We need an AC servo motor for the people who build and refit CNC machines and gantries. They buy through our dealers, usually to replace a motor that has stopped a machine, so it has to bolt on and plug in without adapters. Rating: 2.6 kW, 10 N m at 2500 rpm, 25 N m peak, on a three-phase 220 V drive at 10 A (25 A peak). Feedback is an incremental encoder, 2500 lines with U, V, W. No holding brake on this version.

The face is the standard 130 one: 130 mm square, 110 h7 pilot 5 mm high, four 9 mm holes on a 145 mm circle. Fitters put M8 bolts in from behind with ordinary 16 mm washers. Shaft 22 h6, 57 mm long, with a 6 x 6 x 40 key (24.5 mm over shaft and key) and an M6 thread in the end. Their cables have size 28 round plugs, four-pole for power and fifteen-pole for the encoder. Keep it under 230 mm behind the face and under 13 kg. Some customers run belts, so allow 900 N across the shaft anywhere along it, and 300 N along it either way. It lives in a 40 C shop with coolant and swarf about, so IP65. It should turn smoothly at crawling speed. A dealer must be able to change the encoder without pulling the rotor, and the connectors have to stay clean on the shelf without loose bits that get lost.

We'll make 20,000 a year. It's a middle-priced motor, so cost matters a lot, but not at the price of returns. We're a motor works: we wind, machine and assemble. We have no rig to magnetise a finished rotor and no clean room for encoder optics.

# The design

**How much motor fits behind a 130 face**

The rating is consistent: 10 N m x 262 rad/s = 2.6 kW. What I have to find is the iron that makes it inside 230 mm. The face fixes the outside. M8 bolts on a 145 circle, with 16 mm washers entering from behind, cut away the corners of the body and leave room for a stator of about 122 mm.

I take a stator bore of 77 and a stack of 84. The rated shear at the bore is then 10 / (2π x 0.0385² x 0.084) = 12.8 kPa. A slimmer rotor would have less inertia, but at the same shear a 60 mm bore needs 84 x (77/60)² = 138 mm of stack. That adds 54 mm to a motor that comes out at 209, which breaks the length limit.

The rotor has eight poles of surface magnets. We cannot magnetise a finished rotor, so the arcs are bought magnetised, the north ones marked, and glued on in turn. Burying them in the sheets would hold them without a band, but the steel bridges leak flux. On the surface, each 22 g arc pulls outward with 0.022 x 262² x 0.036 = 54 N at rated speed. Glue and a 0.3 mm glass band hold that: even alone, the band sees 8 x 54 / (2π x 0.3 x 41.5) = 5.5 MPa, and it bears hundreds. The air gap is 38.5 - 37.7 = 0.8 mm.

For the winding I weigh tooth coils against coils spanning three slots. Tooth coils have short heads, but twelve of them on eight poles have a winding factor of 0.87. With 24 slots and full-pitch coils it is 1. I accept longer heads, in two tiers with aramid paper between them, reaching 19 mm past the stack. Each coil has 23 turns of two 0.9 mm wires, and four in series make a phase.

I estimate 67 V between lines at 1000 rpm. That is 168 V at rated speed; whether 220 V also covers the winding's resistance and inductance has to be worked out. It also means √3 x 67 / 105 = 1.1 N m per ampere cold, about 1.0 warm.

A gap field of about 1.2 T x 3.4 / (3.4 + 1.1) = 0.9 T puts up to 0.9 x 10.1 / 5.2 = 1.75 T in the 5.2 mm teeth. That is near the steel's knee, so I will not make them thinner.

For smooth crawling, the magnets sit in two rings turned 7.5 degrees apart, half a slot pitch, which cancels the main cogging wave. One sheet outline does both: its keyway lies 3.75 degrees off a pole, and the rear pack is turned over.

**Holding the stator and shedding its heat**

Square sheets clamped by tie rods would save a housing, but they leave 167 joints between sheets to seal for IP65. A cast housing needs draft and a thicker wall. I choose a 6063-T6 extrusion, sawn to 132 mm. It gives fins, bolt clearances and screw ports in one pass, so what remains to cut is the bores, holes and threads, and the front ends of the corners. The corner flats stand 8.15 mm from the bolt axes, and the washer needs 8.

The stack is shrunk in, 0.2 mm tight nominally. At the loosest limits it is 0.15 cold and about 0.024 at 110 C. The wall then presses at 70,000 x 0.024/122 x 3.4/61 = 0.77 MPa, which at a friction of 0.1 holds about 150 N m, six times the peak. At the tightest limits, 0.3 mm, the hoop stress averages 70,000 x 0.3/122 = 172 MPa. That is about the guaranteed yield of 6063-T6, and the thinnest wall sees more. This is the price of having no pin or key, and it is not settled: the sheets' upper limit, 122.3 mm, must come down, by an amount still to be worked out at that wall.

A phase has 92 turns of about 0.29 m, or 0.37 ohm. At 10 A the copper loses 3 x 10² x 0.37 = 111 W cold, and about 150 W at 110 C. The finned body has about 0.12 m² of surface, some 1,250 W/m². The iron's loss comes on top. Still air alone will not carry that, so the rating leans on the machine's mounting plate, whose size must be calculated and put to the buyer.

**Belt pull and the two bearings**

With 900 N at the very tip, the front bearing's middle is 71.5 mm behind the load and the rear one 128.5 mm further back. The front carries 900 x 200/128.5 = 1,400 N and the rear 500 N. I use a 6205 in front and a 6204 behind.

The front one is located both ways, by a shoulder and a screwed retainer outside, and by a collar and a circlip on the shaft. It takes the 300 N in either direction: that is 100 N on each retainer screw, and little beside the bearing's static rating of 7,800 N. The rear one slides in its seat against a wave washer, so the aluminium body can grow more than the shaft.

The C45 shaft bears about 43 MPa in bending at the inner end of the output keyway, at the 22 mm step and at the circlip groove: 32 x 900 x 64 / (π x 23.9³) at the groove. Even tripled by the notch, that is about half of what C45 stands in endless bending. The output key bears at (25,000/11) / (34 x 2.5) = 27 MPa at peak torque.

The front flange is gravity die-cast in A356, because its 14 mm solid corners would trap gas in a pressure die. The thinner rear shield and encoder cover are pressure die-cast in A380. Spigots centre both shields, each with an O-ring squeezed by 18%. A 25 x 40 x 7 lip seal closes the shaft.

**Encoder and sockets**

We have no clean room, so the encoder is a bought 48 mm unit with its own bearings. Bolted rigidly, those bearings would fight the shaft's run-out. It sits instead on a 1:10 taper, and a 0.3 mm formed steel spring stops its body turning while giving sideways and endways. Four M4 screws free the cover. After that come the plug, the two spring screws and the hub screw, and an M5 thread in the hub jacks it off the taper. The new one must be timed again.

The encoder socket sits on the cover's side. The power socket needs depth for its solder cups and for three phase leads and an earth lead, so it stands on a moulded riser 14 mm high. The riser is insulating and needs no earth of its own. Each socket's gasket, strap and dust cap are one rubber moulding, trapped under the socket, so the cap cannot be lost.

**Closing a motor that pulls on itself**

The wound stator drops into the housing at 180 C, where there is 0.15 mm of play or more. The phase leads are crimped from the open rear. The finished rotor goes into the front flange. Its magnets would snatch at the stator, so the shaft stands between centres and the housing comes down on a slide, with a 0.6 mm sleeve in the air gap until the flange screws are tight. Rear shield, encoder and cover follow.

**Against the brief**

- Face, shaft, key and thread: met as drawn, with the pilot 109.965 to 110 mm, the shaft 21.987 to 22, and 24.5 over the key. Bolt access: not yet sure. The washer clears by only 0.15 mm with its bolt centred, and the bolt's 0.5 mm of play in the hole is no help where the machine's tapped holes and the pilot fix both. Beside the flange, where the wall can spare it, the housing's corners must be milled 0.5 mm deeper.
- Plugs: they fit the bought size 28 sockets of 4 and 15 pins. Our pin order has yet to be checked against the customers' cables.
- Length: met as drawn, 209 mm. Mass: met as drawn, under 11.5 kg.
- 10 N m at 10 A, 2500 rpm and 220 V: to be tested, above all the winding's temperature in a 40 C shop. The slot liners are plain polyester, good for about 130 C, and there is no temperature sensor because no socket pin is free. A liner that fails puts the winding on the case, so liners and wedges must become a dearer 155 C polyester-aramid laminate, and the test must also give the setting of the drive's overload trip. The model below still lacks this, the longer stack, the deeper corners and the reduced upper limit on the stator sheets, and all four hold up its release.
- 25 N m at 25 A: probably missed when warm, as 25 x 1.0 = 25 N m leaves nothing for saturation, and the teeth are already near it. The stack must grow; how far, within the 20 mm and 1.5 kg to spare, has to be worked out against the drive's voltage and then tested.
- 900 N and 300 N: met for strength. With the full pull at the tip all the time, the front bearing lasts about (14,000/1,400)³ million turns, or 6,700 hours at 2500 rpm, and about 6,000 with the 300 N thrust and the wave washer's 90 N as well. The brief names no life, so the buyer must say whether that will do; if not, the front bearing must grow. A pulley close to the flange helps.
- 2500 lines with U, V, W: met by the bought unit. No brake: met, none is fitted.
- Smooth crawling: to be tested. IP65: to be tested.
- Encoder change with the rotor in place: met. The power socket is less kind: its phase leads have no slack loop, so changing it means opening the rear.
- Covered connectors without loose pieces: met.
- Cost: not costed yet, and it must be before release.

design.py (build123d, millimetres) builds the pieces and their assembly, and ends with product, the parts list, where each made piece names the folder of its shop programs. Its other words: bodies: what moves as one, the first standing still; joins: how the copies of a body hold; joints: a tree, each at 0 in the pose drawn; flexible: thin and springy; cables: drawn only; order: each copy with the way it comes from, and how far; show: about six seconds of the product at work; stands: false if it is held, hung or bolted down; mounted: what a wall, door or bench holds; in_place: wound, tied or threaded where it sits; carries: the load of its use; yearly: how many are made in a year; spec: the ratings, loads, sizes and flows of such a product; drives: what moves each axis; tolerances: datums, sizes and fits that matter, by piece. Part 1 of 2:

FILE: design.py
"""AC servo motor: 2.6 kW, 10 N m, 2500 rpm, 220 V, 10 A, 2500-line encoder."""

import math

from build123d import *


# The motor's own frame: z along the shaft from the mounting face to the rear, +x toward the sockets.

# Standard face of the 130 frame (IEC 60072 style flange, DIN 6885 key)
FRAME = 130
FLANGE_T = 14
FLANGE_CORNER = 6
PILOT_D = 109.98  # 110 h7
PILOT_BAND = (-0.015, 0.02)  # under and over the size as drawn
PILOT_H = 5
MOUNT_CIRCLE = 145  # the frame's standard circle, for M8 bolts, which a gearbox must fit
MOUNT_HOLE = 9
OUTPUT_D = 21.99  # 22 h6
OUTPUT_BAND = (-0.003, 0.01)
OUTPUT_L = 57
END_THREAD = 22  # depth of the M6 in the shaft's end
CENTRE_RIM = 0.6  # the 60 degree centres are this much wider than their threads
KEY = (40, 6, 6)  # length, width, height
KEY_FROM_TIP = 2.5
KEY_SUNK = 3.5
KEY_GRIP = 0.03  # P9 keyways
KEY_PLAY = 0.04  # in the rotor sheets' keyway
KEY_ANGLE = 240
LENGTH = 209

# Die castings
DRAFT_OUT = 1.5
DRAFT_IN = 3
CAST_R = 1.5
RIB_T = 3  # ribs in the shields
RIB_R = 1.4
LEAD_IN = 0.5

# Tapped holes: pitch, tap drill, clearance hole
THREADS = {3: (0.5, 2.5, 3.4), 4: (0.7, 3.3, 4.5), 6: (1, 5, 6.6)}
DRILL_POINT = 140

# Housing
HOUSING_L = 132
HOUSING_END = FLANGE_T + HOUSING_L
SIDE_HALF = 43  # each side is twice this wide; the corners are cut back for the mounting bolts
CORNER_FLAT = 5  # leg of the 45 degree flat in each corner; an M8 washer of 16 passes it
FIN_PITCH = 5
FIN_GAP = 3.2
FIRST_GAP = 12.5
GAP_DEPTHS = (1.5, 2.5, 4, 6, 8, 9)
GAP_DEPTHS_AT_COLUMN = (1.5, 2.5, 4, 5, 2.5, 2.5)
STRIP_GAPS = 2  # left out on each side of the flat strip
FLUTES = (53.5, 57.5, 61.5)  # shallow grooves in the corners' walls
FLUTE_W = 2
FLUTE_DEPTH = 1.2
PROFILE_R = 0.5
TIE_CIRCLE = 133
TIE_ANGLE = -31
TIE_THREAD = 16
TIE_SEAT_D = 11
TIE_SEAT_DEPTH = 6.5
FRONT_BORE = 120
STATOR_BORE = 122
LEAD_HOLE = 14
LEAD_HOLE_Y = 5.5  # behind the power socket's middle
GROMMET = (10, 18, 15.6, 1.5, 4.3)  # bore, flange, snap bead, their thickness, groove

# Spigots of both shields, with their O-ring grooves
SPIGOT_L = 6.5  # a land of 3.1 leads, and centres the shield before its O-ring enters
SPIGOT_PLAY = 0.06
SPIGOT_WALL = 3.2
CORD = 1.5
GROOVE_W = 2
GROOVE_DEPTH = 1.2
GROOVE_FROM_FACE = 1
CORD_LEAD_IN = (0.5, 1)  # at the housing's mouths: across, along
CORD_STRETCH = 0.6  # on the ring's bore

# Front of the flange
RIM_BORE = 100
RECESS_Z = -2
BOSS_D = 72
BOSS_Z = -4.5
SEAL_STEP_D = 44  # a shallow ring round the seal

# Inside of the flange
SEAL = (25, 40, 7)  # shaft, bore, width
SEAL_GRIP = 0.2  # its rubber case is sold oversize
SEAL_Z = -4
SEAL_FLOOR = SEAL_Z + SEAL[2]
FLANGE_WEB_BORE = 36
FRONT_BEARING = (25, 52, 15, 33.6)  # 6205: bore, outside, width, inner ring
FRONT_BEARING_Z = 7
BALL_D = 7.9
RING_CORNER = 1
COLLAR_Z = FRONT_BEARING_Z + FRONT_BEARING[2]
BEARING_RELIEF = (45, 0.5)  # the shoulder bears on the outer ring only
FRONT_HUB_D = 61
FRONT_HUB_Z = COLLAR_Z - 0.15  # the retainer clamps the outer ring even if that is 0.12 narrow
FLANGE_POCKET_Z = 3
FLANGE_RIBS = 6
FLANGE_RIB_Z = 12
RETAINER = (76, 45, 2)  # outside, bore, thickness
RETAINER_CIRCLE = 64
RETAINER_SCREWS = 3
M4_BOSS_D = 9
M4_THREAD = 10

# Rear shield
SHIELD_T = 12
SHIELD_END = HOUSING_END + SHIELD_T
SHIELD_CORNER = 1.5
SHIELD_EDGE = 0.8
# Inside of the rear shield, from its joint face
REAR_BEARING = (20, 47, 14, 28.6)  # 6204
REAR_BEARING_Z = 136
REAR_SEAT_PLAY = 0.02  # the outer ring slides as the motor warms
WAVE = (46.6, 39.2, 0.6, 2.2)  # outside, bore, sheet, working height; 3.9 high when free
REAR_SEAT_FLOOR = REAR_BEARING_Z + REAR_BEARING[2] + WAVE[3] - HOUSING_END
REAR_HUB_D = 56
REAR_HUB_Z = -10
SHIELD_POCKET_Z = 8
LOBE_POCKET = (62, 2.2, 16, 7)  # cores out the rim under the housing: from this radius, outer wall, from a side's middle, round a screw
SHIELD_RIBS = 4
SHIELD_RIB_Z = 1
SHIELD_BOSS_Z = -2.5
SHIELD_HOLE = 22
COVER_PILOT = (2.8, 3)  # a raised ring on the rear face: width, height
COVER_PLAY = 0.4
POST_H = 9  # two posts carry the encoder spring
M3_THREAD = 6
M3_BOSS_D = 7

# Gaskets
GASKET_T = 1
GASKET_GAP = 0.8  # squeezed by a fifth, at 1.1 N m on M4 and 0.4 on M3

# Encoder cover, from its joint face
COVER_Z = SHIELD_END + GASKET_GAP
COVER_L = LENGTH - COVER_Z
COVER_D = 78
COVER_WALL = 3.1
COVER_DRAFT = (1, 1.4)  # outside, inside
COVER_EDGE = 4
TOWER_W = 44
TOWER_L = 44.6
PAD_X = 54
PAD_T = 6
EAR_CIRCLE = 90
EAR_ANGLES = (45, 135)
EAR_D = 11
EAR_T = 7
COVER_RIBS = (10, 15, 20, 25)  # to each side of the middle
COVER_RIB_T = 2.6
COVER_RIB_OUT = 39.5
COVER_RIB_L = 36
BEAD = (26, 33, 42)  # a rib beside the tower: across, height, length

# Size 28 round sockets with a square base
SOCKET_BASE = 42
SOCKET_CORNER = 3.5
SOCKET_T = 3
SOCKET_SCREWS = 32
SOCKET_D = 33
SOCKET_BORE = 29.5
SOCKET_H = 17
SOCKET_FLOOR = 4
SOCKET_INSERT = (23, 6)  # diameter, height of its face
PIN_COLLAR = (0.4, 5.6, 3.4)  # raised round each pin: height, power, signal
SOCKET_TAIL = (26, 3)  # diameter, length
SOCKET_HOLE = 27
PIN_TOP = 13
CUP_L = 3  # solder cups
POWER_PIN_D = 3
SIGNAL_PIN_D = 1.2
POWER_PINS = [(0, 8), (5.5, 2), (-5.5, 2), (0, -5.5)]  # earth, U, V, W
SIGNAL_PINS = [(x, y) for y, row in ((8, (-2.5, 2.5)), (4, (-5.5, 0, 5.5)), (0, (-8, -4, 0, 4, 8)), (-4, (-5.5, 0, 5.5)), (-8, (-2.5, 2.5))) for x in row]
POWER_Z = 124.5
SIGNAL_Z = 182
RISER_H = 14
RISER_WALL = 2.5
RISER_DRAFT = 1
RISER_R = 0.6  # inside
RISER_PLAY = 0.3  # round the socket's tail
RISER_BOSS_D = 7.5
PEG = (3, 2, 0.2)  # two locate the riser on the housing: diameter, depth, play
PEG_CIRCLE = 31.5
PEG_ANGLE = -25
GASKET_BORE = 35  # the pegs hold the riser's gasket by it
SHELL_STRAP = (6, 3, 0.5)  # from the earth pin to the socket's shell: eye, width, thickness
EARTH_AT = (-12.5, -1)  # from the power socket's middle
LUG_ANGLE = -45
LUG_T = 1.6
LUG_BARREL = (7, 14, 4.2)  # start, end, diameter
M3_WASHER = (3.2, 7, 0.5)
SEAL_WASHER = (3.6, 7.5, 1)  # closes the sockets' screw holes, which open into the motor
LOCK_WASHER = (4.6, 7, 1.2)  # DIN 7980 M4, pressed flat

# Dust cap, strap and socket gasket in one
CAP_T = 1.5
CAP_GAP = 1.25  # its gasket, squeezed
CAP_D = 35.5
CAP_BORE = 32.4  # stretches over the socket
CAP_H = 15
CAP_LID_D = 38
STRAP_W = 8
CAP_MOUTH = (33.2, 2)  # the step that leads it on: bore, depth
CAP_TAB = (8, 6)  # to pull it off: width, reach
CAP_RING = (27, 31, 0.4)  # groove in the lid: bore, outside, depth
STRAP_NECK = 2.5  # flat at each end, where it blends into lid and gasket
STRAP_BLEND = 2
# With its necks the strap is 37 long, which lifts the cup clear over the socket's rim; its slack lies in a loop
STRAP_RUN = [(2.5, 85), 6.5, (3, -170), 11, (3, 40)]  # from the lid to the gasket: a bend's radius and angle, or a length

LABEL = (30, 40, 0.2)
LABEL_CORNER = 3
LABEL_Z = 59

# Stator: 24 slots, 12 coils of 23 turns of 2 x 0.9 wire; 67 V per 1000 rpm, 0.74 ohm, 1 N m an ampere warm
SHEET_T = 0.5
SHEETS = 168
STACK_L = SHEETS * SHEET_T
STACK_Z = 37
STACK_MID = STACK_Z + STACK_L / 2
SHRINK = 0.2
STATOR_D = STATOR_BORE + SHRINK
STATOR_BAND = (-0.01, 0.1)  # the blanking die is made at the low limit and wears larger
STATOR_ID = 77
SLOTS = 24
SLOT_PITCH = 360 / SLOTS
TOOTH_W = 5.2
SLOT_MOUTH = 2.4
SLOT_START = 39.5
SLOT_CENTRE = 48.5  # of its round bottom
SEAMS = 6  # grooves in the rim, which take the welds
SEAM_D = 3
LINER_T = 0.25  # the liner runs up under the tooth tips
CUFF = 3  # liner and wedge stand this far out of the stack
LINER_L = STACK_L + 2 * CUFF
WEDGE_T = 0.25
WEDGE_LAP = 2.5  # the wedge is a round U, whose legs lie this far inside the liner
COIL_START = SLOT_START + WEDGE_T
FIRST_SLOT = SLOT_PITCH / 2  # the leads come in between two outer coils
COILS = SLOTS // 2
COIL_SPAN = 3 * SLOT_PITCH

# Winding heads in two tiers, heights from the stack's face. Each has 47 mm2 or more for 29 of copper, and stays 2.5 from earthed metal
LEG_Z = CUFF + 0.5  # where the bundles bend out of their slots
LEG_ARC = 8
HEAD_CORNER = 2
PAPER_T = 0.25
PAPER_R = 50
PAPER_Z = 6
OUTER_HEAD = (PAPER_R, 57.5, 7, 14)  # inner and outer radius, underside, top
INNER_HEAD = (41.2, PAPER_R - PAPER_T, 13, 19)
LACE_D = 0.8
LACE_R = 43.5  # where the cord runs on from loop to loop

# Rotor: 8 poles, two rings of magnets skewed by half a slot
POLES = 8
CORE_D = 68
CORE_SEAT = 30
CORE_BORE = 30.06  # the two packs are keyed, bonded, and clamped between the shrunk rings
PACK = SHEETS // 2
LOCKS = 4  # half-sheared pegs, by which the die locks each sheet into the next
LOCK_CIRCLE = 50
LOCK_PEG = (3, 0.25, 0.02)  # diameter, height, grip
NIB = (3.6, 1)  # ribs that place the magnets: width, height
SKEW = SLOT_PITCH / 4
MAGNET_T = 3.4
MAGNET_ARC = 38
MAGNET_END_GAP = 0.5  # the rings bear on the sheets, never on a magnet
MAGNET_L = STACK_L / 2 - MAGNET_END_GAP
BAND_T = 0.3
RING_D = 72
RING_BORE = 29.96  # 0.07 tight cold, 0.03 at 120 C
RING_T = 4
ROTOR_KEY = (80, 8, 7)
ROTOR_KEY_SUNK = 4
ROTOR_KEYWAY = 3.3  # DIN 6885 hub depth

# Shaft
STEP_Z = -8
TRACK_D = 24.95
# Inside the motor
BEARING_GRIP = 0.01  # k5
BEARING_BAND = (-0.008, 0.001)
CORE_GRIP = 0.03
CLIP = (23.9, 1.3, 1.2)  # DIN 471 25 x 1.2: groove, its width, ring
COLLAR_D = 33
CORE_Z = STACK_Z - RING_T
CORE_END = STACK_Z + STACK_L + RING_T + 2
REAR_COLLAR_D = 26
JOURNAL_END = REAR_BEARING_Z + REAR_BEARING[2] + 1
NECK_D = 14
TAPER = (9, 7.8)  # 1:10, the encoder's seat
TAPER_Z = 169
SHAFT_END = TAPER_Z + 12

# Encoder and its leaf spring
SPRING_Z = SHIELD_END + POST_H  # under its four feet
SPRING_T = 0.3
SPRING_BEND = 4 * SPRING_T
SPRING_DROP = 7.5  # its frame hangs this far below the feet, on four upright legs
SPRING_FRAME = (63, 45, 4.5)  # across its round ends, across its flats, width
SPRING_LEG_W = 12
SPRING_LEGS = 25  # from the axis to each leg's middle
SPRING_TOES = (16, 34.5)  # from the axis to the ends of the encoder's feet and of the shield's
SPRING_TOE_R = 3.5
SPRING_CIRCLE = 60
SPRING_SLOT = 4  # trims the timing
ENCODER_Z = SPRING_Z + SPRING_T
ENCODER_D = 48
ENCODER_H = 30
ENCODER_PAD = 1
ENCODER_CIRCLE = 40
ENCODER_HUB = (14, 33)  # diameter, length
HUB_FLATS = (12, 4)  # it stands out of the body, and is turned by these for timing: across, length
HUB_WEB = (13, 16)  # tapped M5, to jack the hub off its taper
PLUG = (6, 9, 16)  # out from the encoder, along the harness, along the axis
PLUG_OUT = 2  # how far it stands out of its header
HARNESS_R = 28

# Leads
LEAD_D = 2.4
JUMPER_D = 1.8
HARNESS_D = 5

STANDING = (Align.CENTER, Align.CENTER, Align.MIN)


def polar(radius, angle):
    return radius * math.cos(math.radians(angle)), radius * math.sin(math.radians(angle))


def turned(point, angle):
    c, s = polar(1, angle)
    return point[0] * c - point[1] * s, point[0] * s + point[1] * c


def lean(height, angle):
    return height * math.tan(math.radians(angle))


MOUNT_HOLES = [polar(MOUNT_CIRCLE / 2, 45 + 90 * k) for k in range(4)]
TIE_HOLES = [polar(TIE_CIRCLE / 2, TIE_ANGLE + 90 * k) for k in range(4)]
RETAINER_HOLES = [polar(RETAINER_CIRCLE / 2, 360 / RETAINER_SCREWS * k) for k in range(RETAINER_SCREWS)]
EAR_HOLES = [polar(way * EAR_CIRCLE / 2, angle) for way in (1, -1) for angle in EAR_ANGLES]
SPRING_HOLES = [(0, side * SPRING_CIRCLE / 2) for side in (1, -1)]
ENCODER_HOLES = [(side * ENCODER_CIRCLE / 2, 0) for side in (1, -1)]
PEGS = [polar(way * PEG_CIRCLE / 2, PEG_ANGLE) for way in (1, -1)]
LOCK_PEGS = [polar(LOCK_CIRCLE / 2, 45 + 360 / LOCKS * k) for k in range(LOCKS)]
SOCKET_HOLES = [(a * SOCKET_SCREWS / 2, b * SOCKET_SCREWS / 2) for a, b in ((1, 1), (-1, 1), (-1, -1), (1, -1))]


def socket_plane(x, z):
    """A face on the socket side: its z points out of the motor, its y to the rear."""
    return Plane(origin=(x, 0, z), x_dir=(0, 1, 0), z_dir=(1, 0, 0))


def half_section(points):
    """A section to revolve, from (radius, z) or (radius, z, corner radius)."""
    with BuildSketch(Plane.XZ) as section:
        Polygon(*[p[:2] for p in points], align=None)
        for r, z, corner in [p for p in points if len(p) == 3]:
            fillet(section.vertices().sort_by_distance((r, z, 0))[0], corner)
    return section.sketch


def drill_depth(size, depth):
    return depth + 3 * THREADS[size][0]


def tapped_hole(size, depth):
    """A blind tapped hole from z = 0 downward, with the tap drill's run-on and point."""
    core, floor = THREADS[size][1] / 2, drill_depth(size, depth)
    with BuildPart() as hole:
        revolve(half_section([(0, 0), (size / 2, 0), (size / 2, -depth), (core, -depth), (core, -floor), (0, -floor - lean(core, 90 - DRILL_POINT / 2))]), Axis.Z)
    return hole.part


def spigot(bore, face, way):
    """A shield's spigot with its O-ring groove, from the joint face to the tip."""
    r = (bore - SPIGOT_PLAY) / 2
    steps = [(r, 0), (r, GROOVE_FROM_FACE), (r - GROOVE_DEPTH, GROOVE_FROM_FACE), (r - GROOVE_DEPTH, GROOVE_FROM_FACE + GROOVE_W),
             (r, GROOVE_FROM_FACE + GROOVE_W), (r, SPIGOT_L - 0.4), (r - 0.4, SPIGOT_L)]
    return [(radius, face + way * z) for radius, z in steps]


def flange_pocket():
    """The cored room behind the flange, from the spigot's tip to the hub's end."""
    outer, tip = FRONT_BORE / 2 - SPIGOT_WALL, FLANGE_T + SPIGOT_L
    return [(outer, tip), (outer - lean(tip - FLANGE_POCKET_Z, DRAFT_IN), FLANGE_POCKET_Z, CAST_R),
            (FRONT_HUB_D / 2 + lean(FRONT_HUB_Z - FLANGE_POCKET_Z, DRAFT_IN), FLANGE_POCKET_Z, CAST_R), (FRONT_HUB_D / 2, FRONT_HUB_Z)]


def flange_recess():
    """The ring steps in the pilot, from the boss to the rim."""
    return [(BOSS_D / 2 - 0.5, BOSS_Z, 0.8), (BOSS_D / 2 + 0.3, RECESS_Z, 0.8), (RIM_BORE / 2 - 0.6, RECESS_Z, 0.8), (RIM_BORE / 2, -PILOT_H)]


def flange_ribs():
    """Ribs and retainer bosses in the flange's pocket."""
    with BuildPart() as ribs:
        with BuildSketch(Plane.XY.offset(FLANGE_RIB_Z)):
            with PolarLocations((FRONT_HUB_D + FRONT_BORE - SPIGOT_WALL) / 4, FLANGE_RIBS):
                Rectangle((FRONT_BORE - FRONT_HUB_D - SPIGOT_WALL) / 2, RIB_T)
        extrude(amount=FLANGE_POCKET_Z - FLANGE_RIB_Z - 1, taper=-DRAFT_IN)
        high = FRONT_HUB_Z - FLANGE_POCKET_Z + 1
        with Locations(*[(x, y, FRONT_HUB_Z) for x, y in RETAINER_HOLES]):
            Cone(M4_BOSS_D / 2 + lean(high, DRAFT_IN), M4_BOSS_D / 2, high, align=(Align.CENTER, Align.CENTER, Align.MAX))
    return ribs.part


def rib_roots(edges):
    """Of the edges where ribs and bosses meet a casting, those below the hub's end."""
    return [edge for edge in edges if edge.center().Z < FRONT_HUB_Z - 1]


def flange_bore():
    """Bearing seat, web and seal seat, from the hub's end to the front."""
    seat, seal, relief = FRONT_BEARING[1] / 2, SEAL[1] / 2, FRONT_BEARING_Z - BEARING_RELIEF[1]
    return [(seat + LEAD_IN, FRONT_HUB_Z), (seat, FRONT_HUB_Z - LEAD_IN), (seat, FRONT_BEARING_Z), (BEARING_RELIEF[0] / 2, FRONT_BEARING_Z),
            (BEARING_RELIEF[0] / 2 - BEARING_RELIEF[1], relief), (FLANGE_WEB_BORE / 2, relief),
            (FLANGE_WEB_BORE / 2, SEAL_FLOOR), (seal, SEAL_FLOOR), (seal, SEAL_Z + 1), (seal + 0.35, SEAL_Z), (SEAL_STEP_D / 2, SEAL_Z), (SEAL_STEP_D / 2, BOSS_Z)]


def make_front_flange():
    with BuildPart() as flange:
        with BuildSketch(Plane.XY.offset(FLANGE_T)):
            RectangleRounded(FRAME, FRAME, FLANGE_CORNER)
        extrude(amount=-FLANGE_T, taper=DRAFT_OUT)
        Hole(FRONT_BORE / 2 - 2)
        pilot = [(PILOT_D / 2 - LEAD_IN, -PILOT_H), (PILOT_D / 2, LEAD_IN - PILOT_H), (PILOT_D / 2, 0), (FRONT_BORE / 2, 0)]
        revolve(half_section([*pilot, *spigot(FRONT_BORE, FLANGE_T, 1), *flange_pocket(), *flange_bore(), *flange_recess()]), Axis.Z)
        add(flange_ribs())
        fillet(rib_roots(flange.edges(Select.NEW)), RIB_R)
        with Locations(*MOUNT_HOLES):
            Hole(MOUNT_HOLE / 2)
        with Locations(Plane(origin=(0, 0, 0), z_dir=(0, 0, -1), x_dir=(1, 0, 0))):
            with Locations(*[(x, -y) for x, y in TIE_HOLES]):
                CounterBoreHole(THREADS[6][2] / 2, TIE_SEAT_D / 2, TIE_SEAT_DEPTH, FLANGE_T)
        with Locations(*[(x, y, FRONT_HUB_Z) for x, y in RETAINER_HOLES]):
            add(tapped_hole(4, M4_THREAD), mode=Mode.SUBTRACT)
    return flange.part


def frame_outline(finned):
    """The body's section: a square with its corners cut back, with or without fins."""
    top, points = FRAME / 2, []
    for side in range(4):
        quarter = [(SIDE_HALF + CORNER_FLAT, -SIDE_HALF)]
        flutes = [(x + way * FLUTE_W / 2, SIDE_HALF - depth) for x in FLUTES * finned for way, depth in ((-1, 0), (-1, FLUTE_DEPTH), (1, FLUTE_DEPTH), (1, 0))]
        quarter += [(x, -y) for x, y in flutes] + [(top, -SIDE_HALF)]
        first = STRIP_GAPS if side == 0 else 0
        gaps = [(way * (FIRST_GAP + k * FIN_PITCH), depths[k]) for way, depths in ((-1, GAP_DEPTHS_AT_COLUMN), (1, GAP_DEPTHS)) for k in range(first, len(depths))]
        for y, depth in sorted(gaps) * finned:
            quarter += [(top, y - FIN_GAP / 2), (top - depth, y - FIN_GAP / 2), (top - depth, y + FIN_GAP / 2), (top, y + FIN_GAP / 2)]
        quarter += [(top, SIDE_HALF), *flutes[::-1], (SIDE_HALF + CORNER_FLAT, SIDE_HALF)]
        points += [turned(p, 90 * side) for p in quarter]
    return points


def housing_bore():
    """From the rear end to the front: the stator drops in against the step."""
    rear, front, step = STATOR_BORE / 2, FRONT_BORE / 2, STACK_Z - FLANGE_T
    across, along = CORD_LEAD_IN
    return [(rear + across, HOUSING_L), (rear, HOUSING_L - along), (rear, step), (front, step), (front, along), (front + across, 0)]


def housing_profile():
    with BuildSketch() as profile:
        Polygon(*frame_outline(True), align=None)
        fillet(profile.vertices(), PROFILE_R)
        with Locations(*TIE_HOLES):
            Circle(THREADS[6][1] / 2, mode=Mode.SUBTRACT)  # screw ports
    return profile.sketch


def make_housing():
    with BuildPart() as housing:
        extrude(housing_profile(), amount=HOUSING_L, dir=(0, 0, 1))
        revolve(half_section([(0, HOUSING_L), *housing_bore(), (0, 0)]), Axis.Z, mode=Mode.SUBTRACT)
        with Locations(*[(x, y, z) for x, y in TIE_HOLES for z in (TIE_THREAD / 2, HOUSING_L - TIE_THREAD / 2)]):
            Cylinder(6 / 2, TIE_THREAD, mode=Mode.SUBTRACT)
        with BuildSketch(socket_plane(FRAME / 2, POWER_Z - FLANGE_T)):
            with Locations((0, LEAD_HOLE_Y)):
                Circle(LEAD_HOLE / 2)
            with Locations(*SOCKET_HOLES):
                Circle(3 / 2)
            with Locations(EARTH_AT):
                Circle(4 / 2)
        extrude(amount=-10, mode=Mode.SUBTRACT)
        with BuildSketch(socket_plane(FRAME / 2, POWER_Z - FLANGE_T)):
            with Locations(*PEGS):
                Circle((PEG[0] + PEG[2]) / 2)
        extrude(amount=-PEG[1] - LEAD_IN, mode=Mode.SUBTRACT)
    return housing.part


def shield_pocket():
    """The cored room inside the rear shield, from the spigot's tip to the hub's end."""
    outer = STATOR_BORE / 2 - SPIGOT_WALL
    return [(outer, -SPIGOT_L), (outer - lean(SPIGOT_L + SHIELD_POCKET_Z, DRAFT_IN), SHIELD_POCKET_Z, CAST_R),
            (REAR_HUB_D / 2 + lean(SHIELD_POCKET_Z - REAR_HUB_Z, DRAFT_IN), SHIELD_POCKET_Z, CAST_R), (REAR_HUB_D / 2, REAR_HUB_Z)]


def shield_bore():
    seat = (REAR_BEARING[1] + REAR_SEAT_PLAY) / 2
    return [(seat + LEAD_IN, REAR_HUB_Z), (seat, REAR_HUB_Z + LEAD_IN), (seat, REAR_SEAT_FLOOR), (SHIELD_HOLE / 2, REAR_SEAT_FLOOR), (SHIELD_HOLE / 2, SHIELD_T)]


def cover_pilot():
    """The raised ring on the rear face, from its inside to its outside."""
    width, high = COVER_PILOT
    outer, slope = COVER_D / 2 - COVER_WALL - COVER_PLAY / 2, lean(high, DRAFT_IN)
    return [(outer - width, SHIELD_T, 0.8), (outer - width + slope, SHIELD_T + high, 0.5), (outer - slope, SHIELD_T + high, 0.8), (outer, SHIELD_T)]


def spring_posts():
    with BuildPart() as posts:
        with Locations(*[(x, y, SHIELD_T) for x, y in SPRING_HOLES]):
            Cone(M3_BOSS_D / 2 + lean(POST_H, DRAFT_IN), M3_BOSS_D / 2, POST_H, align=STANDING)
    return posts.part


def shield_ribs():
    """Ribs, and bosses for the cover's screws."""
    with BuildPart() as ribs:
        with BuildSketch(Plane.XY.offset(SHIELD_RIB_Z)):
            with PolarLocations((REAR_HUB_D + STATOR_BORE - SPIGOT_WALL) / 4, SHIELD_RIBS, 45):
                Rectangle((STATOR_BORE - REAR_HUB_D - SPIGOT_WALL) / 2, RIB_T)
        extrude(amount=SHIELD_POCKET_Z - SHIELD_RIB_Z + 1, taper=-DRAFT_IN)
        high = SHIELD_POCKET_Z - SHIELD_BOSS_Z + 1
        with Locations(*[(x, y, SHIELD_BOSS_Z) for x, y in EAR_HOLES]):
            Cone(M4_BOSS_D / 2, M4_BOSS_D / 2 + lean(high, DRAFT_IN), high, align=STANDING)
    return ribs.part


def lobe_pockets():
    """Two in each side of the joint face, which keep the rim's walls even."""
    start, wall, middle, boss = LOBE_POCKET
    with BuildSketch(Plane.XY.offset(-1)) as side:
        Rectangle(FRAME / 2 - wall, 2 * (SIDE_HALF - wall), align=(Align.MIN, Align.CENTER))
        Rectangle(2 * FRAME, 2 * middle, mode=Mode.SUBTRACT)
        Circle(start, mode=Mode.SUBTRACT)
        with Locations((0, TIE_HOLES[0][1] + boss)):
            Rectangle(2 * FRAME, FRAME, align=(Align.CENTER, Align.MAX), mode=Mode.SUBTRACT)
        fillet(side.vertices(), 1.2)
    with BuildPart() as pair:
        extrude(side.sketch, amount=SHIELD_POCKET_Z + 1, dir=(0, 0, 1), taper=DRAFT_IN)
        fillet(pair.edges().group_by(Axis.Z)[-1], 0.6)
    with BuildPart() as pockets:
        with PolarLocations(0, 4):
            add(pair.part)
    return pockets.part


def shield_plate(stock=0):
    """With so much stock on its joint face."""
    with BuildPart() as plate:
        with BuildSketch(Plane.XY.offset(-stock)) as outline:
            Polygon(*frame_outline(False), align=None)
            fillet(outline.vertices(), SHIELD_CORNER)
        extrude(amount=SHIELD_T + stock, dir=(0, 0, 1), taper=DRAFT_OUT)
        fillet(plate.faces().sort_by(Axis.Z)[-1].edges(), SHIELD_EDGE)
    return plate.part


def make_rear_shield():
    with BuildPart() as shield:
        add(shield_plate())
        Hole(STATOR_BORE / 2 - 2)
        revolve(half_section([*spigot(STATOR_BORE, 0, -1), *shield_pocket(), *shield_bore(), *cover_pilot(), (STATOR_BORE / 2, SHIELD_T)]), Axis.Z)
        add(shield_ribs())
        fillet(rib_roots(shield.edges(Select.NEW)), RIB_R)
        add(spring_posts())
        add(lobe_pockets(), mode=Mode.SUBTRACT)
        with Locations(*[(x, y, SHIELD_T) for x, y in TIE_HOLES]):
            CounterBoreHole(THREADS[6][2] / 2, TIE_SEAT_D / 2, TIE_SEAT_DEPTH, SHIELD_T)
        with Locations(*[(x, y, SHIELD_T) for x, y in EAR_HOLES]):
            add(tapped_hole(4, M4_THREAD), mode=Mode.SUBTRACT)
        with Locations(*[(x, y, SHIELD_T + POST_H) for x, y in SPRING_HOLES]):
            add(tapped_hole(3, M3_THREAD), mode=Mode.SUBTRACT)
    return shield.part


def cover_shell(pad_x):
    """The cover without its holes, its tower reaching to pad_x."""
    outside, inside = COVER_DRAFT
    with BuildPart() as room:
        r, deep = COVER_D / 2 - COVER_WALL, COVER_L - COVER_WALL
        revolve(half_section([(0, 0), (r, 0), (r - lean(deep, inside), deep, CAST_R), (0, deep)]), Axis.Z)
        with BuildSketch():
            RectangleRounded(PAD_X - PAD_T, TOWER_W - 2 * COVER_WALL, 2, align=(Align.MIN, Align.CENTER))
        extrude(amount=TOWER_L - COVER_WALL, taper=inside)
    with BuildPart() as shell:
        with BuildSketch(Plane.YZ) as tower:
            Trapezoid(TOWER_W, TOWER_L, 90 - outside, align=(Align.CENTER, Align.MIN))
            fillet(tower.vertices().group_by(Axis.Y)[-1], SOCKET_CORNER)
        extrude(amount=pad_x)
        r = COVER_D / 2
        revolve(half_section([(0, 0), (r, 0), (r - lean(COVER_L, outside), COVER_L, COVER_EDGE), (0, COVER_L)]), Axis.Z)
        for angle in EAR_ANGLES:
            with BuildSketch():
                SlotCenterToCenter(EAR_CIRCLE, EAR_D, rotation=angle)
            extrude(amount=EAR_T, taper=2)
        with BuildSketch():
            with Locations(*[(side * x, 0) for x in COVER_RIBS for side in (1, -1)]):
                Rectangle(COVER_RIB_T, 2 * COVER_RIB_OUT)
        extrude(amount=COVER_RIB_L, taper=outside)
        with BuildSketch():
            with Locations((0, BEAD[0]), (0, -BEAD[0])):
                Rectangle(BEAD[1], COVER_RIB_T + 0.4, align=(Align.MIN, Align.CENTER))
        extrude(amount=BEAD[2], taper=outside)
        add(room.part, mode=Mode.SUBTRACT)
    return shell.part


def make_encoder_cover():
    with BuildPart() as cover:
        add(cover_shell(PAD_X))
        with BuildSketch(socket_plane(PAD_X, SIGNAL_Z - COVER_Z)):
            Circle(SOCKET_HOLE / 2)
            with Locations(*SOCKET_HOLES):
                Circle(3 / 2)
        extrude(amount=-PAD_T - 3, mode=Mode.SUBTRACT)
        with Locations(*[(x, y, EAR_T) for x, y in EAR_HOLES]):
            Hole(THREADS[4][2] / 2, EAR_T)
    return cover.part


def make_cover_gasket():
    with BuildPart() as gasket:
        with BuildSketch():
            Circle(COVER_D / 2)
            RectangleRounded(PAD_X, TOWER_W, 1.2, align=(Align.MIN, Align.CENTER))
            for angle in EAR_ANGLES:
                SlotCenterToCenter(EAR_CIRCLE, EAR_D, rotation=angle)
            Circle(COVER_D / 2 - COVER_WALL, mode=Mode.SUBTRACT)
            RectangleRounded(PAD_X - PAD_T, TOWER_W - 2 * COVER_WALL, 2, align=(Align.MIN, Align.CENTER), mode=Mode.SUBTRACT)
            with Locations(*EAR_HOLES):
                Circle(THREADS[4][2] / 2, mode=Mode.SUBTRACT)
        extrude(amount=GASKET_T)
    return gasket.part


def socket_base(bore):
    """The square that riser, gaskets and sockets share."""
    with BuildSketch() as base:
        RectangleRounded(SOCKET_BASE, SOCKET_BASE, SOCKET_CORNER)
        Circle(bore / 2, mode=Mode.SUBTRACT)
        with Locations(*SOCKET_HOLES):
            Circle(THREADS[3][2] / 2, mode=Mode.SUBTRACT)
    return base.sketch


def riser_room(high):
    """Inside the riser, less the screws' bosses and the ribs under its pegs."""
    inside = SOCKET_BASE - 2 * RISER_WALL
    with BuildPart() as room:
        with BuildSketch():
            Rectangle(inside, inside)
            with Locations(*SOCKET_HOLES):
                Circle(RISER_BOSS_D / 2, mode=Mode.SUBTRACT)
            for x, y in PEGS:
                with Locations((x + math.copysign(RISER_WALL, x), y)):
                    SlotCenterToCenter(2 * RISER_WALL, PEG[0], mode=Mode.SUBTRACT)
        extrude(amount=high, taper=RISER_DRAFT)
        upright = room.edges().filter_by_position(Axis.Z, 1, high - 1)
        fillet(upright.filter_by(lambda edge: max(abs(edge.center().X), abs(edge.center().Y)) > inside / 2 - 0.5), 2 * RISER_R)
        fillet(room.edges().group_by(Axis.Z)[-1], RISER_R)
    return room.part


def make_socket_riser():
    """The terminal box, of insulating plastic: its roof centres the socket's tail, and two pegs stand in the housing."""
    room, peg, long = RISER_H - RISER_WALL, PEG[0] / 2, GASKET_GAP + PEG[1]
    with BuildPart() as riser:
        with BuildSketch():
            RectangleRounded(SOCKET_BASE, SOCKET_BASE, SOCKET_CORNER)
        extrude(amount=RISER_H, taper=RISER_DRAFT)
        add(riser_room(room), mode=Mode.SUBTRACT)
        with Locations(*PEGS):
            add(riser_peg(peg, long))
        bore = (SOCKET_TAIL[0] + RISER_PLAY) / 2
        revolve(half_section([(0, room), (bore + 0.05, room), (bore, RISER_H - LEAD_IN), (bore + LEAD_IN, RISER_H), (0, RISER_H)]), Axis.Z, mode=Mode.SUBTRACT)
        with Locations(*SOCKET_HOLES):
            Cone(THREADS[3][2] / 2 + lean(RISER_H, RISER_DRAFT), THREADS[3][2] / 2, RISER_H, align=STANDING, mode=Mode.SUBTRACT)
    return riser.part


def riser_peg(r, long):
    with BuildPart() as peg:
        revolve(half_section([(0, 0), (r, 0), (r - 0.03, LEAD_IN - long), (r - LEAD_IN, -long), (0, -long)]), Axis.Z)
    return peg.part


def make_riser_gasket():
    with BuildPart() as gasket:
        extrude(socket_base(GASKET_BORE), amount=GASKET_T)
    return gasket.part


def strap_stations():
    """The cap is built about its cup: where the strap's underside lies at the start of each run, and at the gasket's neck."""
    places = [Pos(CAP_LID_D / 2 + STRAP_NECK, 0, 0)]
    for run in STRAP_RUN:
        if isinstance(run, tuple):
            pivot = Pos(0, 0, strap_pivot(*run))
            places.append(places[-1] * pivot * Rot(0, -run[1], 0) * pivot.inverse())
        else:
            places.append(places[-1] * Pos(run, 0, 0))
    return places


def strap_pivot(radius, angle):
    return CAP_T / 2 + math.copysign(radius, angle)


CAP_GASKET = strap_stations()[-1] * Pos(STRAP_NECK + SOCKET_BASE / 2, 0, 0)


def make_dust_cap():
    # Moulded with its strap bent as the open cap hangs
    with BuildPart() as cap:
        with BuildSketch() as lid:
            Circle(CAP_LID_D / 2)
            Rectangle(CAP_LID_D / 2 + STRAP_NECK, STRAP_W, align=(Align.MIN, Align.CENTER))
            SlotOverall(CAP_LID_D / 2 + CAP_TAB[1], CAP_TAB[0], align=(Align.MAX, Align.CENTER))
            fillet(lid.vertices().filter_by(lambda v: abs(math.hypot(v.X, v.Y) - CAP_LID_D / 2) < 0.01 and abs(v.Y) > 1), STRAP_BLEND)
        extrude(amount=CAP_T)
        outer, inner, mouth, step = CAP_D / 2, CAP_BORE / 2, CAP_MOUTH[0] / 2, CAP_H - CAP_MOUTH[1]
        revolve(half_section([(inner - 0.2, CAP_T), (outer + 0.2, CAP_T), (outer, CAP_H), (mouth + 0.1, CAP_H), (mouth, step), (inner, step - 0.4)]), Axis.Z)
        bore, outside, deep = CAP_RING
        revolve(half_section([(bore / 2, 0), (bore / 2 + deep, deep), (outside / 2 - deep, deep), (outside / 2, 0)]), Axis.Z, mode=Mode.SUBTRACT)
        for place, run in zip(strap_stations(), STRAP_RUN):
            with BuildSketch(Plane(place * Plane.YZ.location)):
                Rectangle(STRAP_W, CAP_T, align=(Align.CENTER, Align.MIN))
            if isinstance(run, tuple):
                revolve(axis=Axis((place * Pos(0, 0, strap_pivot(*run))).position, (0, -run[1], 0)), revolution_arc=abs(run[1]))
            else:
                extrude(amount=run)
        with BuildSketch(Plane(CAP_GASKET)) as gasket:
            add(socket_base(SOCKET_HOLE))
            with Locations((-SOCKET_BASE / 2, 0)):
                Rectangle(STRAP_NECK, STRAP_W, align=(Align.MAX, Align.CENTER))
            fillet(gasket.vertices().filter_by(lambda v: abs(v.X + SOCKET_BASE / 2) < 0.01 and abs(v.Y) < STRAP_W), STRAP_BLEND)
        extrude(amount=CAP_T)
    return cap.part


def make_label():
    with BuildPart() as label:
        with BuildSketch():
            RectangleRounded(LABEL[0], LABEL[1], LABEL_CORNER)
        extrude(amount=LABEL[2])
    return label.part


def shaft_steps():
    """Diameter, start and end of each round of the shaft, from the tip to the taper."""
    return [(OUTPUT_D, -OUTPUT_L, STEP_Z), (TRACK_D, STEP_Z, FRONT_BEARING_Z), (FRONT_BEARING[0] + BEARING_GRIP, FRONT_BEARING_Z, COLLAR_Z),
            (COLLAR_D, COLLAR_Z, CORE_Z), (CORE_SEAT + CORE_GRIP, CORE_Z, CORE_END), (REAR_COLLAR_D, CORE_END, REAR_BEARING_Z),
            (REAR_BEARING[0] + BEARING_GRIP, REAR_BEARING_Z, JOURNAL_END), (NECK_D, JOURNAL_END, TAPER_Z - 1)]


def shaft_outline():
    """The turned outline; each round has a lead-in on the side that parts come from."""
    points = []
    for d, start, end in shaft_steps():
        front = LEAD_IN * (start <= COLLAR_Z and start != FRONT_BEARING_Z)
        rear = LEAD_IN * (start >= COLLAR_Z)
        points += [(d / 2 - front, start), (d / 2, start + front)] if front else [(d / 2, start)]
        points += [(d / 2, end - rear), (d / 2 - rear, end)] if rear else [(d / 2, end)]
    return points + [(TAPER[0] / 2, TAPER_Z - 1), (TAPER[0] / 2, TAPER_Z), (TAPER[1] / 2, SHAFT_END)]


KEY_Z = -OUTPUT_L + KEY_FROM_TIP + KEY[0] / 2
KEY_FLOOR = 22 / 2 - KEY_SUNK
ROTOR_KEY_FLOOR = CORE_SEAT / 2 - ROTOR_KEY_SUNK


def key_plane(floor, z):
    return Plane(origin=(floor, 0, z), x_dir=(0, 0, 1), z_dir=(1, 0, 0))


def make_shaft():
    with BuildPart() as shaft:
        revolve(half_section([(0, -OUTPUT_L), *shaft_outline(), (0, SHAFT_END)]), Axis.Z)
        groove = [(CLIP[0] / 2, FRONT_BEARING_Z), (CLIP[0] / 2, FRONT_BEARING_Z - CLIP[1]), (COLLAR_D / 2, FRONT_BEARING_Z - CLIP[1]), (COLLAR_D / 2, FRONT_BEARING_Z)]
        revolve(half_section(groove), Axis.Z, mode=Mode.SUBTRACT)
        for key, floor, z in ((KEY, KEY_FLOOR, KEY_Z), (ROTOR_KEY, ROTOR_KEY_FLOOR, STACK_MID)):
            with BuildSketch(key_plane(floor, z)):
                SlotOverall(key[0], key[1] - KEY_GRIP)
            extrude(amount=key[2], mode=Mode.SUBTRACT)
        with Locations(Pos(0, 0, -OUTPUT_L) * Rot(180, 0, 0)):
            add(tapped_hole(6, END_THREAD), mode=Mode.SUBTRACT)
            CounterSinkHole(2, (6 + CENTRE_RIM) / 2, 3, 60)
        with Locations((0, 0, SHAFT_END)):
            add(tapped_hole(4, M4_THREAD), mode=Mode.SUBTRACT)
            CounterSinkHole(1.5, (4 + CENTRE_RIM) / 2, 3, 60)
    return shaft.part


def slot_radius(inset):
    return SLOT_CENTRE * math.sin(math.radians(SLOT_PITCH / 2)) - TOOTH_W / 2 - inset


def slot_flank(start, inset):
    """Both ends of a slot's straight flank: at start, and where the round bottom begins."""
    c, s = polar(1, SLOT_PITCH / 2)
    r = slot_radius(inset)
    return (start, (start * s - TOOTH_W / 2 - inset) / c), (SLOT_CENTRE - r * s, r * c)


def slot_shape(start, inset):
    (x0, y0), (x1, y1) = slot_flank(start, inset)
    with BuildSketch() as slot:
        with BuildLine():
            Polyline((x1, y1), (x0, y0), (x0, -y0), (x1, -y1))
            ThreePointArc((x1, -y1), (SLOT_CENTRE + slot_radius(inset), 0), (x1, y1))
        make_face()
    return slot.sketch


def make_stator_lamination():
    with BuildPart() as sheet:
        with BuildSketch():
            Circle(STATOR_D / 2)
            Circle(STATOR_ID / 2, mode=Mode.SUBTRACT)
            with PolarLocations(0, SLOTS):
                add(slot_shape(SLOT_START, 0), mode=Mode.SUBTRACT)
            with PolarLocations(SLOT_START - 0.5, SLOTS):
                Rectangle(3, SLOT_MOUTH, mode=Mode.SUBTRACT)
            with PolarLocations(STATOR_BORE / 2 + 0.5, SEAMS, 2.5 * SLOT_PITCH):
                Circle(SEAM_D / 2, mode=Mode.SUBTRACT)
        extrude(amount=SHEET_T)
    return sheet.part


def make_slot_liner():
    with BuildPart() as liner:
        with BuildSketch():
            add(slot_shape(SLOT_START, 0))
            add(slot_shape(SLOT_START - 1, LINER_T), mode=Mode.SUBTRACT)
        extrude(amount=LINER_L / 2, both=True)
    return liner.part


# The wedge's round fills the liner's mouth, down to the tooth tips
SLOT_TAPER = math.sin(math.radians(SLOT_PITCH / 2))
WEDGE_R = (SLOT_START * SLOT_TAPER - TOOTH_W / 2 - LINER_T) / (1 - SLOT_TAPER)
WEDGE_CENTRE = SLOT_START + WEDGE_R
WEDGE_END = WEDGE_CENTRE - WEDGE_R * SLOT_TAPER + WEDGE_LAP


def wedge_shape(inset):
    """The slot inside the wedge's outer face, or so much further in."""
    (x0, y0), (x1, y1) = slot_flank(WEDGE_CENTRE - (WEDGE_R - inset) * SLOT_TAPER, LINER_T + inset)
    with BuildSketch() as shape:
        with BuildLine():
            ThreePointArc((x0, y0), (SLOT_START + inset, 0), (x0, -y0))
            Line((x0, -y0), (x1, -y1))
            ThreePointArc((x1, -y1), (SLOT_CENTRE + slot_radius(LINER_T + inset), 0), (x1, y1))
            Line((x1, y1), (x0, y0))
        make_face()
    return shape.sketch


def make_slot_wedge():
    with BuildPart() as wedge:
        with BuildSketch():
            add(wedge_shape(0))
            add(wedge_shape(WEDGE_T), mode=Mode.SUBTRACT)
            Rectangle(2 * WEDGE_END, STATOR_ID, mode=Mode.INTERSECT)
        extrude(amount=LINER_L / 2, both=True)
    return wedge.part


def sector(points, start, arc):
    """A section of the winding head, its heights from the stack's face, swept round the axis."""
    with BuildPart() as swept:
        revolve(half_section([(r, STACK_L / 2 + z, *corner) for r, z, *corner in points]).rotate(Axis.Z, start), Axis.Z, arc)
    return swept.part


def head_section(head):
    inner, outer, low, top = head
    return [(r, z, HEAD_CORNER) for r, z in ((inner, low), (outer, low), (outer, top), (inner, top))]


SLOT_END = SLOT_CENTRE + slot_radius(LINER_T)


def coil(head, leg):
    with BuildPart() as bundle:
        add(sector(head_section(head), LEG_ARC / 2, COIL_SPAN - LEG_ARC))
        for angle in (0, COIL_SPAN):
            add(sector(leg, angle - LEG_ARC / 2, LEG_ARC))
            with BuildSketch(Plane.XY.rotated((0, 0, angle))):
                add(wedge_shape(WEDGE_T))
                add(slot_shape(WEDGE_END, LINER_T))
            extrude(amount=STACK_L / 2 + LEG_Z, dir=(0, 0, 1))
        mirror(about=Plane.XY)
    return bundle.part


def make_outer_coil():
    """Goes in first; its legs are pressed back toward the housing."""
    inner, outer, low, top = OUTER_HEAD
    return coil(OUTER_HEAD, [(COIL_START, LEG_Z), (SLOT_END + LINER_T, LEG_Z), (outer, low), (outer, top, HEAD_CORNER), (inner, top)])


def make_inner_coil():
    """Its legs rise inside the outer coils, and its end turns pass over their legs."""
    inner, outer, _, top = INNER_HEAD
    return coil(INNER_HEAD, [(COIL_START, LEG_Z), (SLOT_END + LINER_T, LEG_Z), (outer, PAPER_Z), (outer, top, HEAD_CORNER), (inner, top, HEAD_CORNER), (inner, PAPER_Z)])


def make_phase_paper():
    """A collar between the two tiers, 5 higher than the outer one, tucked round each outer leg down to the liner's cuff."""
    top, middle, fold = OUTER_HEAD[3], PAPER_R - PAPER_T / 2, math.degrees(PAPER_T / SLOT_CENTRE)
    hood = sector([(COIL_START - 1.5 * PAPER_T, LEG_Z), (middle, LEG_Z), (middle, top + PAPER_T)], -LEG_ARC / 2 - fold, LEG_ARC + 2 * fold)
    leg = sector([(COIL_START - 1, LEG_Z - 1), (PAPER_R + 1, LEG_Z - 1), (PAPER_R + 1, top + 1)], -LEG_ARC / 2, LEG_ARC)
    with BuildPart() as paper:
        with Locations((0, 0, STACK_L / 2 + PAPER_Z)):
            add(ring(2 * INNER_HEAD[1], 2 * PAPER_R, INNER_HEAD[3] - PAPER_Z))
        for angle in (0, COIL_SPAN):
            with PolarLocations(0, COILS // 2, angle):
                add(hood)
                add(leg, mode=Mode.SUBTRACT)
    return paper.part


def make_lacing():
    """A loop round both tiers over every other tooth."""
    (r0, r1, z0, z1), (r2, r3, z2, z3), face = INNER_HEAD, OUTER_HEAD, STACK_L / 2
    with BuildSketch() as loop:
        Polygon((r0, z0 - 1), (r1 - 1, PAPER_Z), (r2 + 1, PAPER_Z), (r3, z2), (r3, z3 + 1), (r2 + 1, z1), (r0, z1), align=None)
        fillet(loop.vertices(), HEAD_CORNER)
        bundles = loop.sketch
        offset(amount=LACE_D)
        add(bundles, mode=Mode.SUBTRACT)
    with BuildPart() as lacing:
        with BuildSketch(Plane.XY.offset(face + z1)):
            Circle(LACE_R + LACE_D / 2)
            Circle(LACE_R - LACE_D / 2, mode=Mode.SUBTRACT)
        extrude(amount=LACE_D)
        for k in range(COILS):
            with BuildSketch(Plane.XZ.rotated((0, 0, SLOT_PITCH / 2 + 360 / COILS * k))):
                with Locations((0, face)):
                    add(loop.sketch)
            extrude(amount=LACE_D / 2, both=True)
    return lacing.part


def rotor_outline():
    with BuildSketch() as outline:
        Circle(CORE_D / 2)
        with PolarLocations(CORE_D / 2, POLES, SKEW + 180 / POLES):
            RectangleRounded(2 * NIB[1], NIB[0], 0.4)
        Circle(CORE_BORE / 2, mode=Mode.SUBTRACT)
        RectangleRounded(CORE_SEAT / 2 + ROTOR_KEYWAY, ROTOR_KEY[1] + KEY_PLAY, 0.4, align=(Align.MIN, Align.CENTER), mode=Mode.SUBTRACT)
    return outline.sketch


def make_rotor_lamination():
    d, high, grip = LOCK_PEG
    with BuildPart() as sheet:
        extrude(rotor_outline(), amount=SHEET_T)
        with Locations(*LOCK_PEGS):
            Cylinder(d / 2, SHEET_T + high, align=STANDING)
            Cylinder((d - grip) / 2, high, align=STANDING, mode=Mode.SUBTRACT)
    return sheet.part


def make_rotor_end_lamination():
    """Pierced where the others have pegs, so that the pack ends flat."""
    with BuildPart() as sheet:
        extrude(rotor_outline(), amount=SHEET_T)
        with Locations(*LOCK_PEGS):
            Hole((LOCK_PEG[0] - LOCK_PEG[2]) / 2)
    return sheet.part

def make_magnet():
    inner, outer = CORE_D / 2, CORE_D / 2 + MAGNET_T
    with BuildPart() as magnet:
        with BuildSketch():
            with BuildLine():
                foot, edge = polar(inner, MAGNET_ARC / 2), polar(outer - 1.2, MAGNET_ARC / 2)  # thinner at its edges, for a sine-shaped field
                ThreePointArc((foot[0], -foot[1]), (inner, 0), foot)
                Line(foot, edge)
                ThreePointArc(edge, (outer, 0), (edge[0], -edge[1]))
                Line((edge[0], -edge[1]), (foot[0], -foot[1]))
            make_face()
        extrude(amount=MAGNET_L, dir=(0, 0, 1))
    return magnet.part


def ring(bore, outside, high):
    with BuildPart() as part:
        Cylinder(outside / 2, high, align=STANDING)
        Hole(bore / 2)
    return part.part


def make_magnet_band():
    return ring(CORE_D + 2 * MAGNET_T, CORE_D + 2 * (MAGNET_T + BAND_T), 2 * MAGNET_L)


def make_balance_ring():
    with BuildPart() as disc:
        bore = RING_BORE / 2
        revolve(half_section([(bore, RING_T), (RING_D / 2, RING_T), (RING_D / 2, 0), (bore + LEAD_IN, 0), (bore, LEAD_IN)]), Axis.Z)
    return disc.part


def make_bearing_retainer():
    with BuildPart() as retainer:
        add(ring(RETAINER[1], RETAINER[0], RETAINER[2]))
        with Locations(*RETAINER_HOLES):
            Hole(THREADS[4][2] / 2)
    return retainer.part


def spring_frame():
    across, flats, width = SPRING_FRAME
    with BuildSketch() as frame:
        for inset, mode in ((0, Mode.ADD), (2 * width, Mode.SUBTRACT)):
            with BuildSketch(mode=mode) as edge:
                Circle((across - inset) / 2)
                Rectangle(across + 1, flats - inset, mode=Mode.INTERSECT)
                fillet(edge.vertices().filter_by(lambda v: abs(v.Y) > 1), 2 * width - inset / 2)
    return frame.sketch


def spring_leg(root, toe):
    """A Z along x: out of the frame at root, upright, and on as a foot to toe."""
    half = math.copysign(SPRING_T / 2, toe - root)
    with BuildPart() as leg:
        with BuildSketch(Plane.XZ) as side:
            Polygon((root, -SPRING_DROP), (SPRING_LEGS + half, -SPRING_DROP), (SPRING_LEGS + half, 0), (toe, 0),
                    (toe, SPRING_T), (SPRING_LEGS - half, SPRING_T), (SPRING_LEGS - half, SPRING_T - SPRING_DROP), (root, SPRING_T - SPRING_DROP), align=None)
            for x, z, radius in ((half, -SPRING_DROP, SPRING_BEND + SPRING_T), (half, 0, SPRING_BEND), (-half, SPRING_T, SPRING_BEND + SPRING_T), (-half, SPRING_T - SPRING_DROP, SPRING_BEND)):
                fillet(side.vertices().sort_by_distance((SPRING_LEGS + x, z, 0))[0], radius)
        extrude(amount=SPRING_LEG_W / 2, both=True)
        fillet(leg.edges().filter_by(Axis.Z).filter_by(lambda edge: abs(edge.center().X - toe) < 0.01), SPRING_TOE_R)
    return leg.part


def make_encoder_spring():
    """The encoder's two legs give along x, the shield's two along y, and the frame along the axis: 55 N/mm across, 100 N m a radian."""
    across, flats, width = SPRING_FRAME
    with BuildPart() as spring:
        with BuildSketch(Plane.XY.offset(-SPRING_DROP)):
            add(spring_frame())
        extrude(amount=SPRING_T)
        with PolarLocations(0, 2):
            add(spring_leg((across - width) / 2, SPRING_TOES[0]))
        with PolarLocations(0, 2, 90):
            add(spring_leg((flats - width) / 2, SPRING_TOES[1]))
        with BuildSketch():
            with Locations(*ENCODER_HOLES):
                Circle(THREADS[3][2] / 2)
            with Locations(*SPRING_HOLES):
                SlotCenterToCenter(SPRING_SLOT, THREADS[3][2])
        extrude(amount=SPRING_T, mode=Mode.SUBTRACT)
    return spring.part


# Bought parts


def make_encoder_body():
    with BuildPart() as body:
        r, bore = ENCODER_D / 2, ENCODER_HUB[0] / 2 + 0.05
        revolve(half_section([(bore, ENCODER_PAD), (r, ENCODER_PAD), (r, 10), (r - 0.5, 10), (r - 0.5, ENCODER_H, 2), (bore, ENCODER_H)]), Axis.Z)
        with BuildSketch():
            with Locations(*ENCODER_HOLES):
                Circle(3)
        extrude(amount=ENCODER_PAD)
        with Locations(*[Pos(x, y, 0) * Rot(180, 0, 0) for x, y in ENCODER_HOLES]):
            add(tapped_hole(3, M3_THREAD + 1), mode=Mode.SUBTRACT)
        with Locations((-HARNESS_R + 0.5, 0, SIGNAL_Z - ENCODER_Z)):  # shrouded 15-way header with a key slot
            Box(PLUG[0] + 3, PLUG[1], PLUG[2] + 2)
            with Locations((-0.5, -PLUG_OUT / 2, 0)):
                Box(PLUG[0] - 0.06, PLUG[1] - PLUG_OUT, PLUG[2] - 0.06, mode=Mode.SUBTRACT)
            with Locations((-PLUG[0] / 2 - 1, -PLUG_OUT / 2, 3)):
                Box(1.2, PLUG[1] - PLUG_OUT, 2, mode=Mode.SUBTRACT)
    return body.part


def make_encoder_plug():
    with BuildPart() as plug:
        Box(PLUG[0], PLUG[1], PLUG[2])
        with Locations((-PLUG[0] / 2 - 0.4, 0, 3)):
            Box(0.8, PLUG[1], 1.8)
    return plug.part


def make_encoder_hub():
    with BuildPart() as hub:
        r, high = ENCODER_HUB[0] / 2, ENCODER_HUB[1]
        small = TAPER[0] / 2 - HUB_WEB[0] / 20
        revolve(half_section([(TAPER[0] / 2, 0), (r, 0), (r, high), (4, high), (4, HUB_WEB[1]), (5 / 2, HUB_WEB[1]), (5 / 2, HUB_WEB[0]), (small, HUB_WEB[0])]), Axis.Z)
        with Locations(*[(side * (HUB_FLATS[0] / 2 + r), 0, high) for side in (1, -1)]):
            Box(2 * r, 2 * r, 2 * HUB_FLATS[1], mode=Mode.SUBTRACT)
    return hub.part


def socket_shell(pins, pin_d, collar_d, lugs):
    with BuildPart() as shell:
        extrude(socket_base(SOCKET_INSERT[0]), amount=SOCKET_T)
        fillet(shell.faces().sort_by(Axis.Z)[-1].outer_wire().edges(), 0.5)
        r, bore, insert = SOCKET_D / 2, SOCKET_BORE / 2, SOCKET_INSERT[0] / 2
        revolve(half_section([(0, -SOCKET_TAIL[1]), (SOCKET_TAIL[0] / 2, -SOCKET_TAIL[1]), (SOCKET_TAIL[0] / 2, 0), (r, 0), (r, SOCKET_H, 0.5), (bore + 0.5, SOCKET_H),
                              (bore, SOCKET_H - 0.8), (bore, SOCKET_FLOOR), (insert, SOCKET_FLOOR), (insert, SOCKET_INSERT[1]), (0, SOCKET_INSERT[1])]), Axis.Z)
        with BuildSketch(Plane.XY.offset(SOCKET_FLOOR)):
            with Locations((0, bore)):
                RectangleRounded(3, 3, 0.5)  # polarising key
            with Locations(*[polar(bore - 0.3, a) for a in lugs]):
                Circle(0.8)
        extrude(amount=SOCKET_H - SOCKET_FLOOR - 2)
        with Locations(*pins):
            Cylinder(collar_d / 2, SOCKET_INSERT[1] + PIN_COLLAR[0], align=STANDING)
            Hole(pin_d / 2)
    return shell.part


def socket_pin(d):
    """A contact with its solder cup."""
    with BuildPart() as pin:
        r, tail, face = d / 2, -SOCKET_TAIL[1], SOCKET_INSERT[1] + PIN_COLLAR[0]
        revolve(half_section([(0, tail - CUP_L), (r + 0.4, tail - CUP_L), (r + 0.4, tail), (r, tail), (r, face), (r + 0.6, face), (r + 0.6, face + 0.5), (r, face + 0.5),
                              (r, PIN_TOP, 0.8 * r), (0, PIN_TOP)]), Axis.Z)
    return pin.part


def make_power_socket():
    return socket_shell(POWER_PINS, POWER_PIN_D, PIN_COLLAR[1], (-5, -60, 150, 200))


def make_encoder_socket():
    return socket_shell(SIGNAL_PINS, SIGNAL_PIN_D, PIN_COLLAR[2], (-5, 165))


def make_shell_strap():
    eye, width, thickness = SHELL_STRAP
    with BuildPart() as strap:
        with BuildSketch():
            with Locations(POWER_PINS[0]):
                Circle(eye / 2)
                Rectangle(width, eye, align=(Align.CENTER, Align.MIN))
                Circle(POWER_PIN_D / 2 + 0.4, mode=Mode.SUBTRACT)
            Circle(SOCKET_TAIL[0] / 2, mode=Mode.INTERSECT)
        extrude(amount=-thickness)
    return strap.part


def make_power_pin():
    return socket_pin(POWER_PIN_D)


def make_encoder_pin():
    return socket_pin(SIGNAL_PIN_D)


def inner_ring(size):
    """With its raceway."""
    bore, r, w = size[0] / 2, size[3] / 2, size[2]
    with BuildPart() as part:
        revolve(half_section([(bore, 0, RING_CORNER), (r, 0), (r, w), (bore, w, RING_CORNER)]), Axis.Z)
        with Locations((0, 0, w / 2)):
            Torus((size[0] + size[1]) / 4, BALL_D / 2 + 0.01, mode=Mode.SUBTRACT)
    return part.part


def outer_ring(size):
    lip, r, w = size[3] / 2 + 0.3, size[1] / 2, size[2]
    with BuildPart() as part:
        revolve(half_section([(lip, 0.3), (r - 3.5, 0.3), (r - 3.5, 0), (r, 0, RING_CORNER), (r, w, RING_CORNER), (r - 3.5, w), (r - 3.5, w - 0.3), (lip, w - 0.3)]), Axis.Z)
        with Locations((0, 0, w / 2)):
            Torus((size[0] + size[1]) / 4, BALL_D / 2)
    return part.part


def o_ring_bore(housing):
    """The size as sold."""
    return round(housing - SPIGOT_PLAY - 2 * GROOVE_DEPTH - CORD_STRETCH)


def o_ring(housing):
    """As it sits, stretched into its groove."""
    with BuildPart() as part:
        Torus((o_ring_bore(housing) + CORD_STRETCH + CORD) / 2, CORD / 2)
    return part.part


def make_grommet():
    bore, flange, bead, thick, groove = GROMMET
    rim, neck = flange / 2, LEAD_HOLE / 2
    with BuildPart() as grommet:
        revolve(half_section([(bore / 2, thick, 1), (rim, thick, 0.6), (rim, 0), (neck, 0), (neck, -groove), (bead / 2, -groove),
                              (neck - 0.3, -groove - thick), (bore / 2, -groove - thick, 1)]), Axis.Z)
    return grommet.part
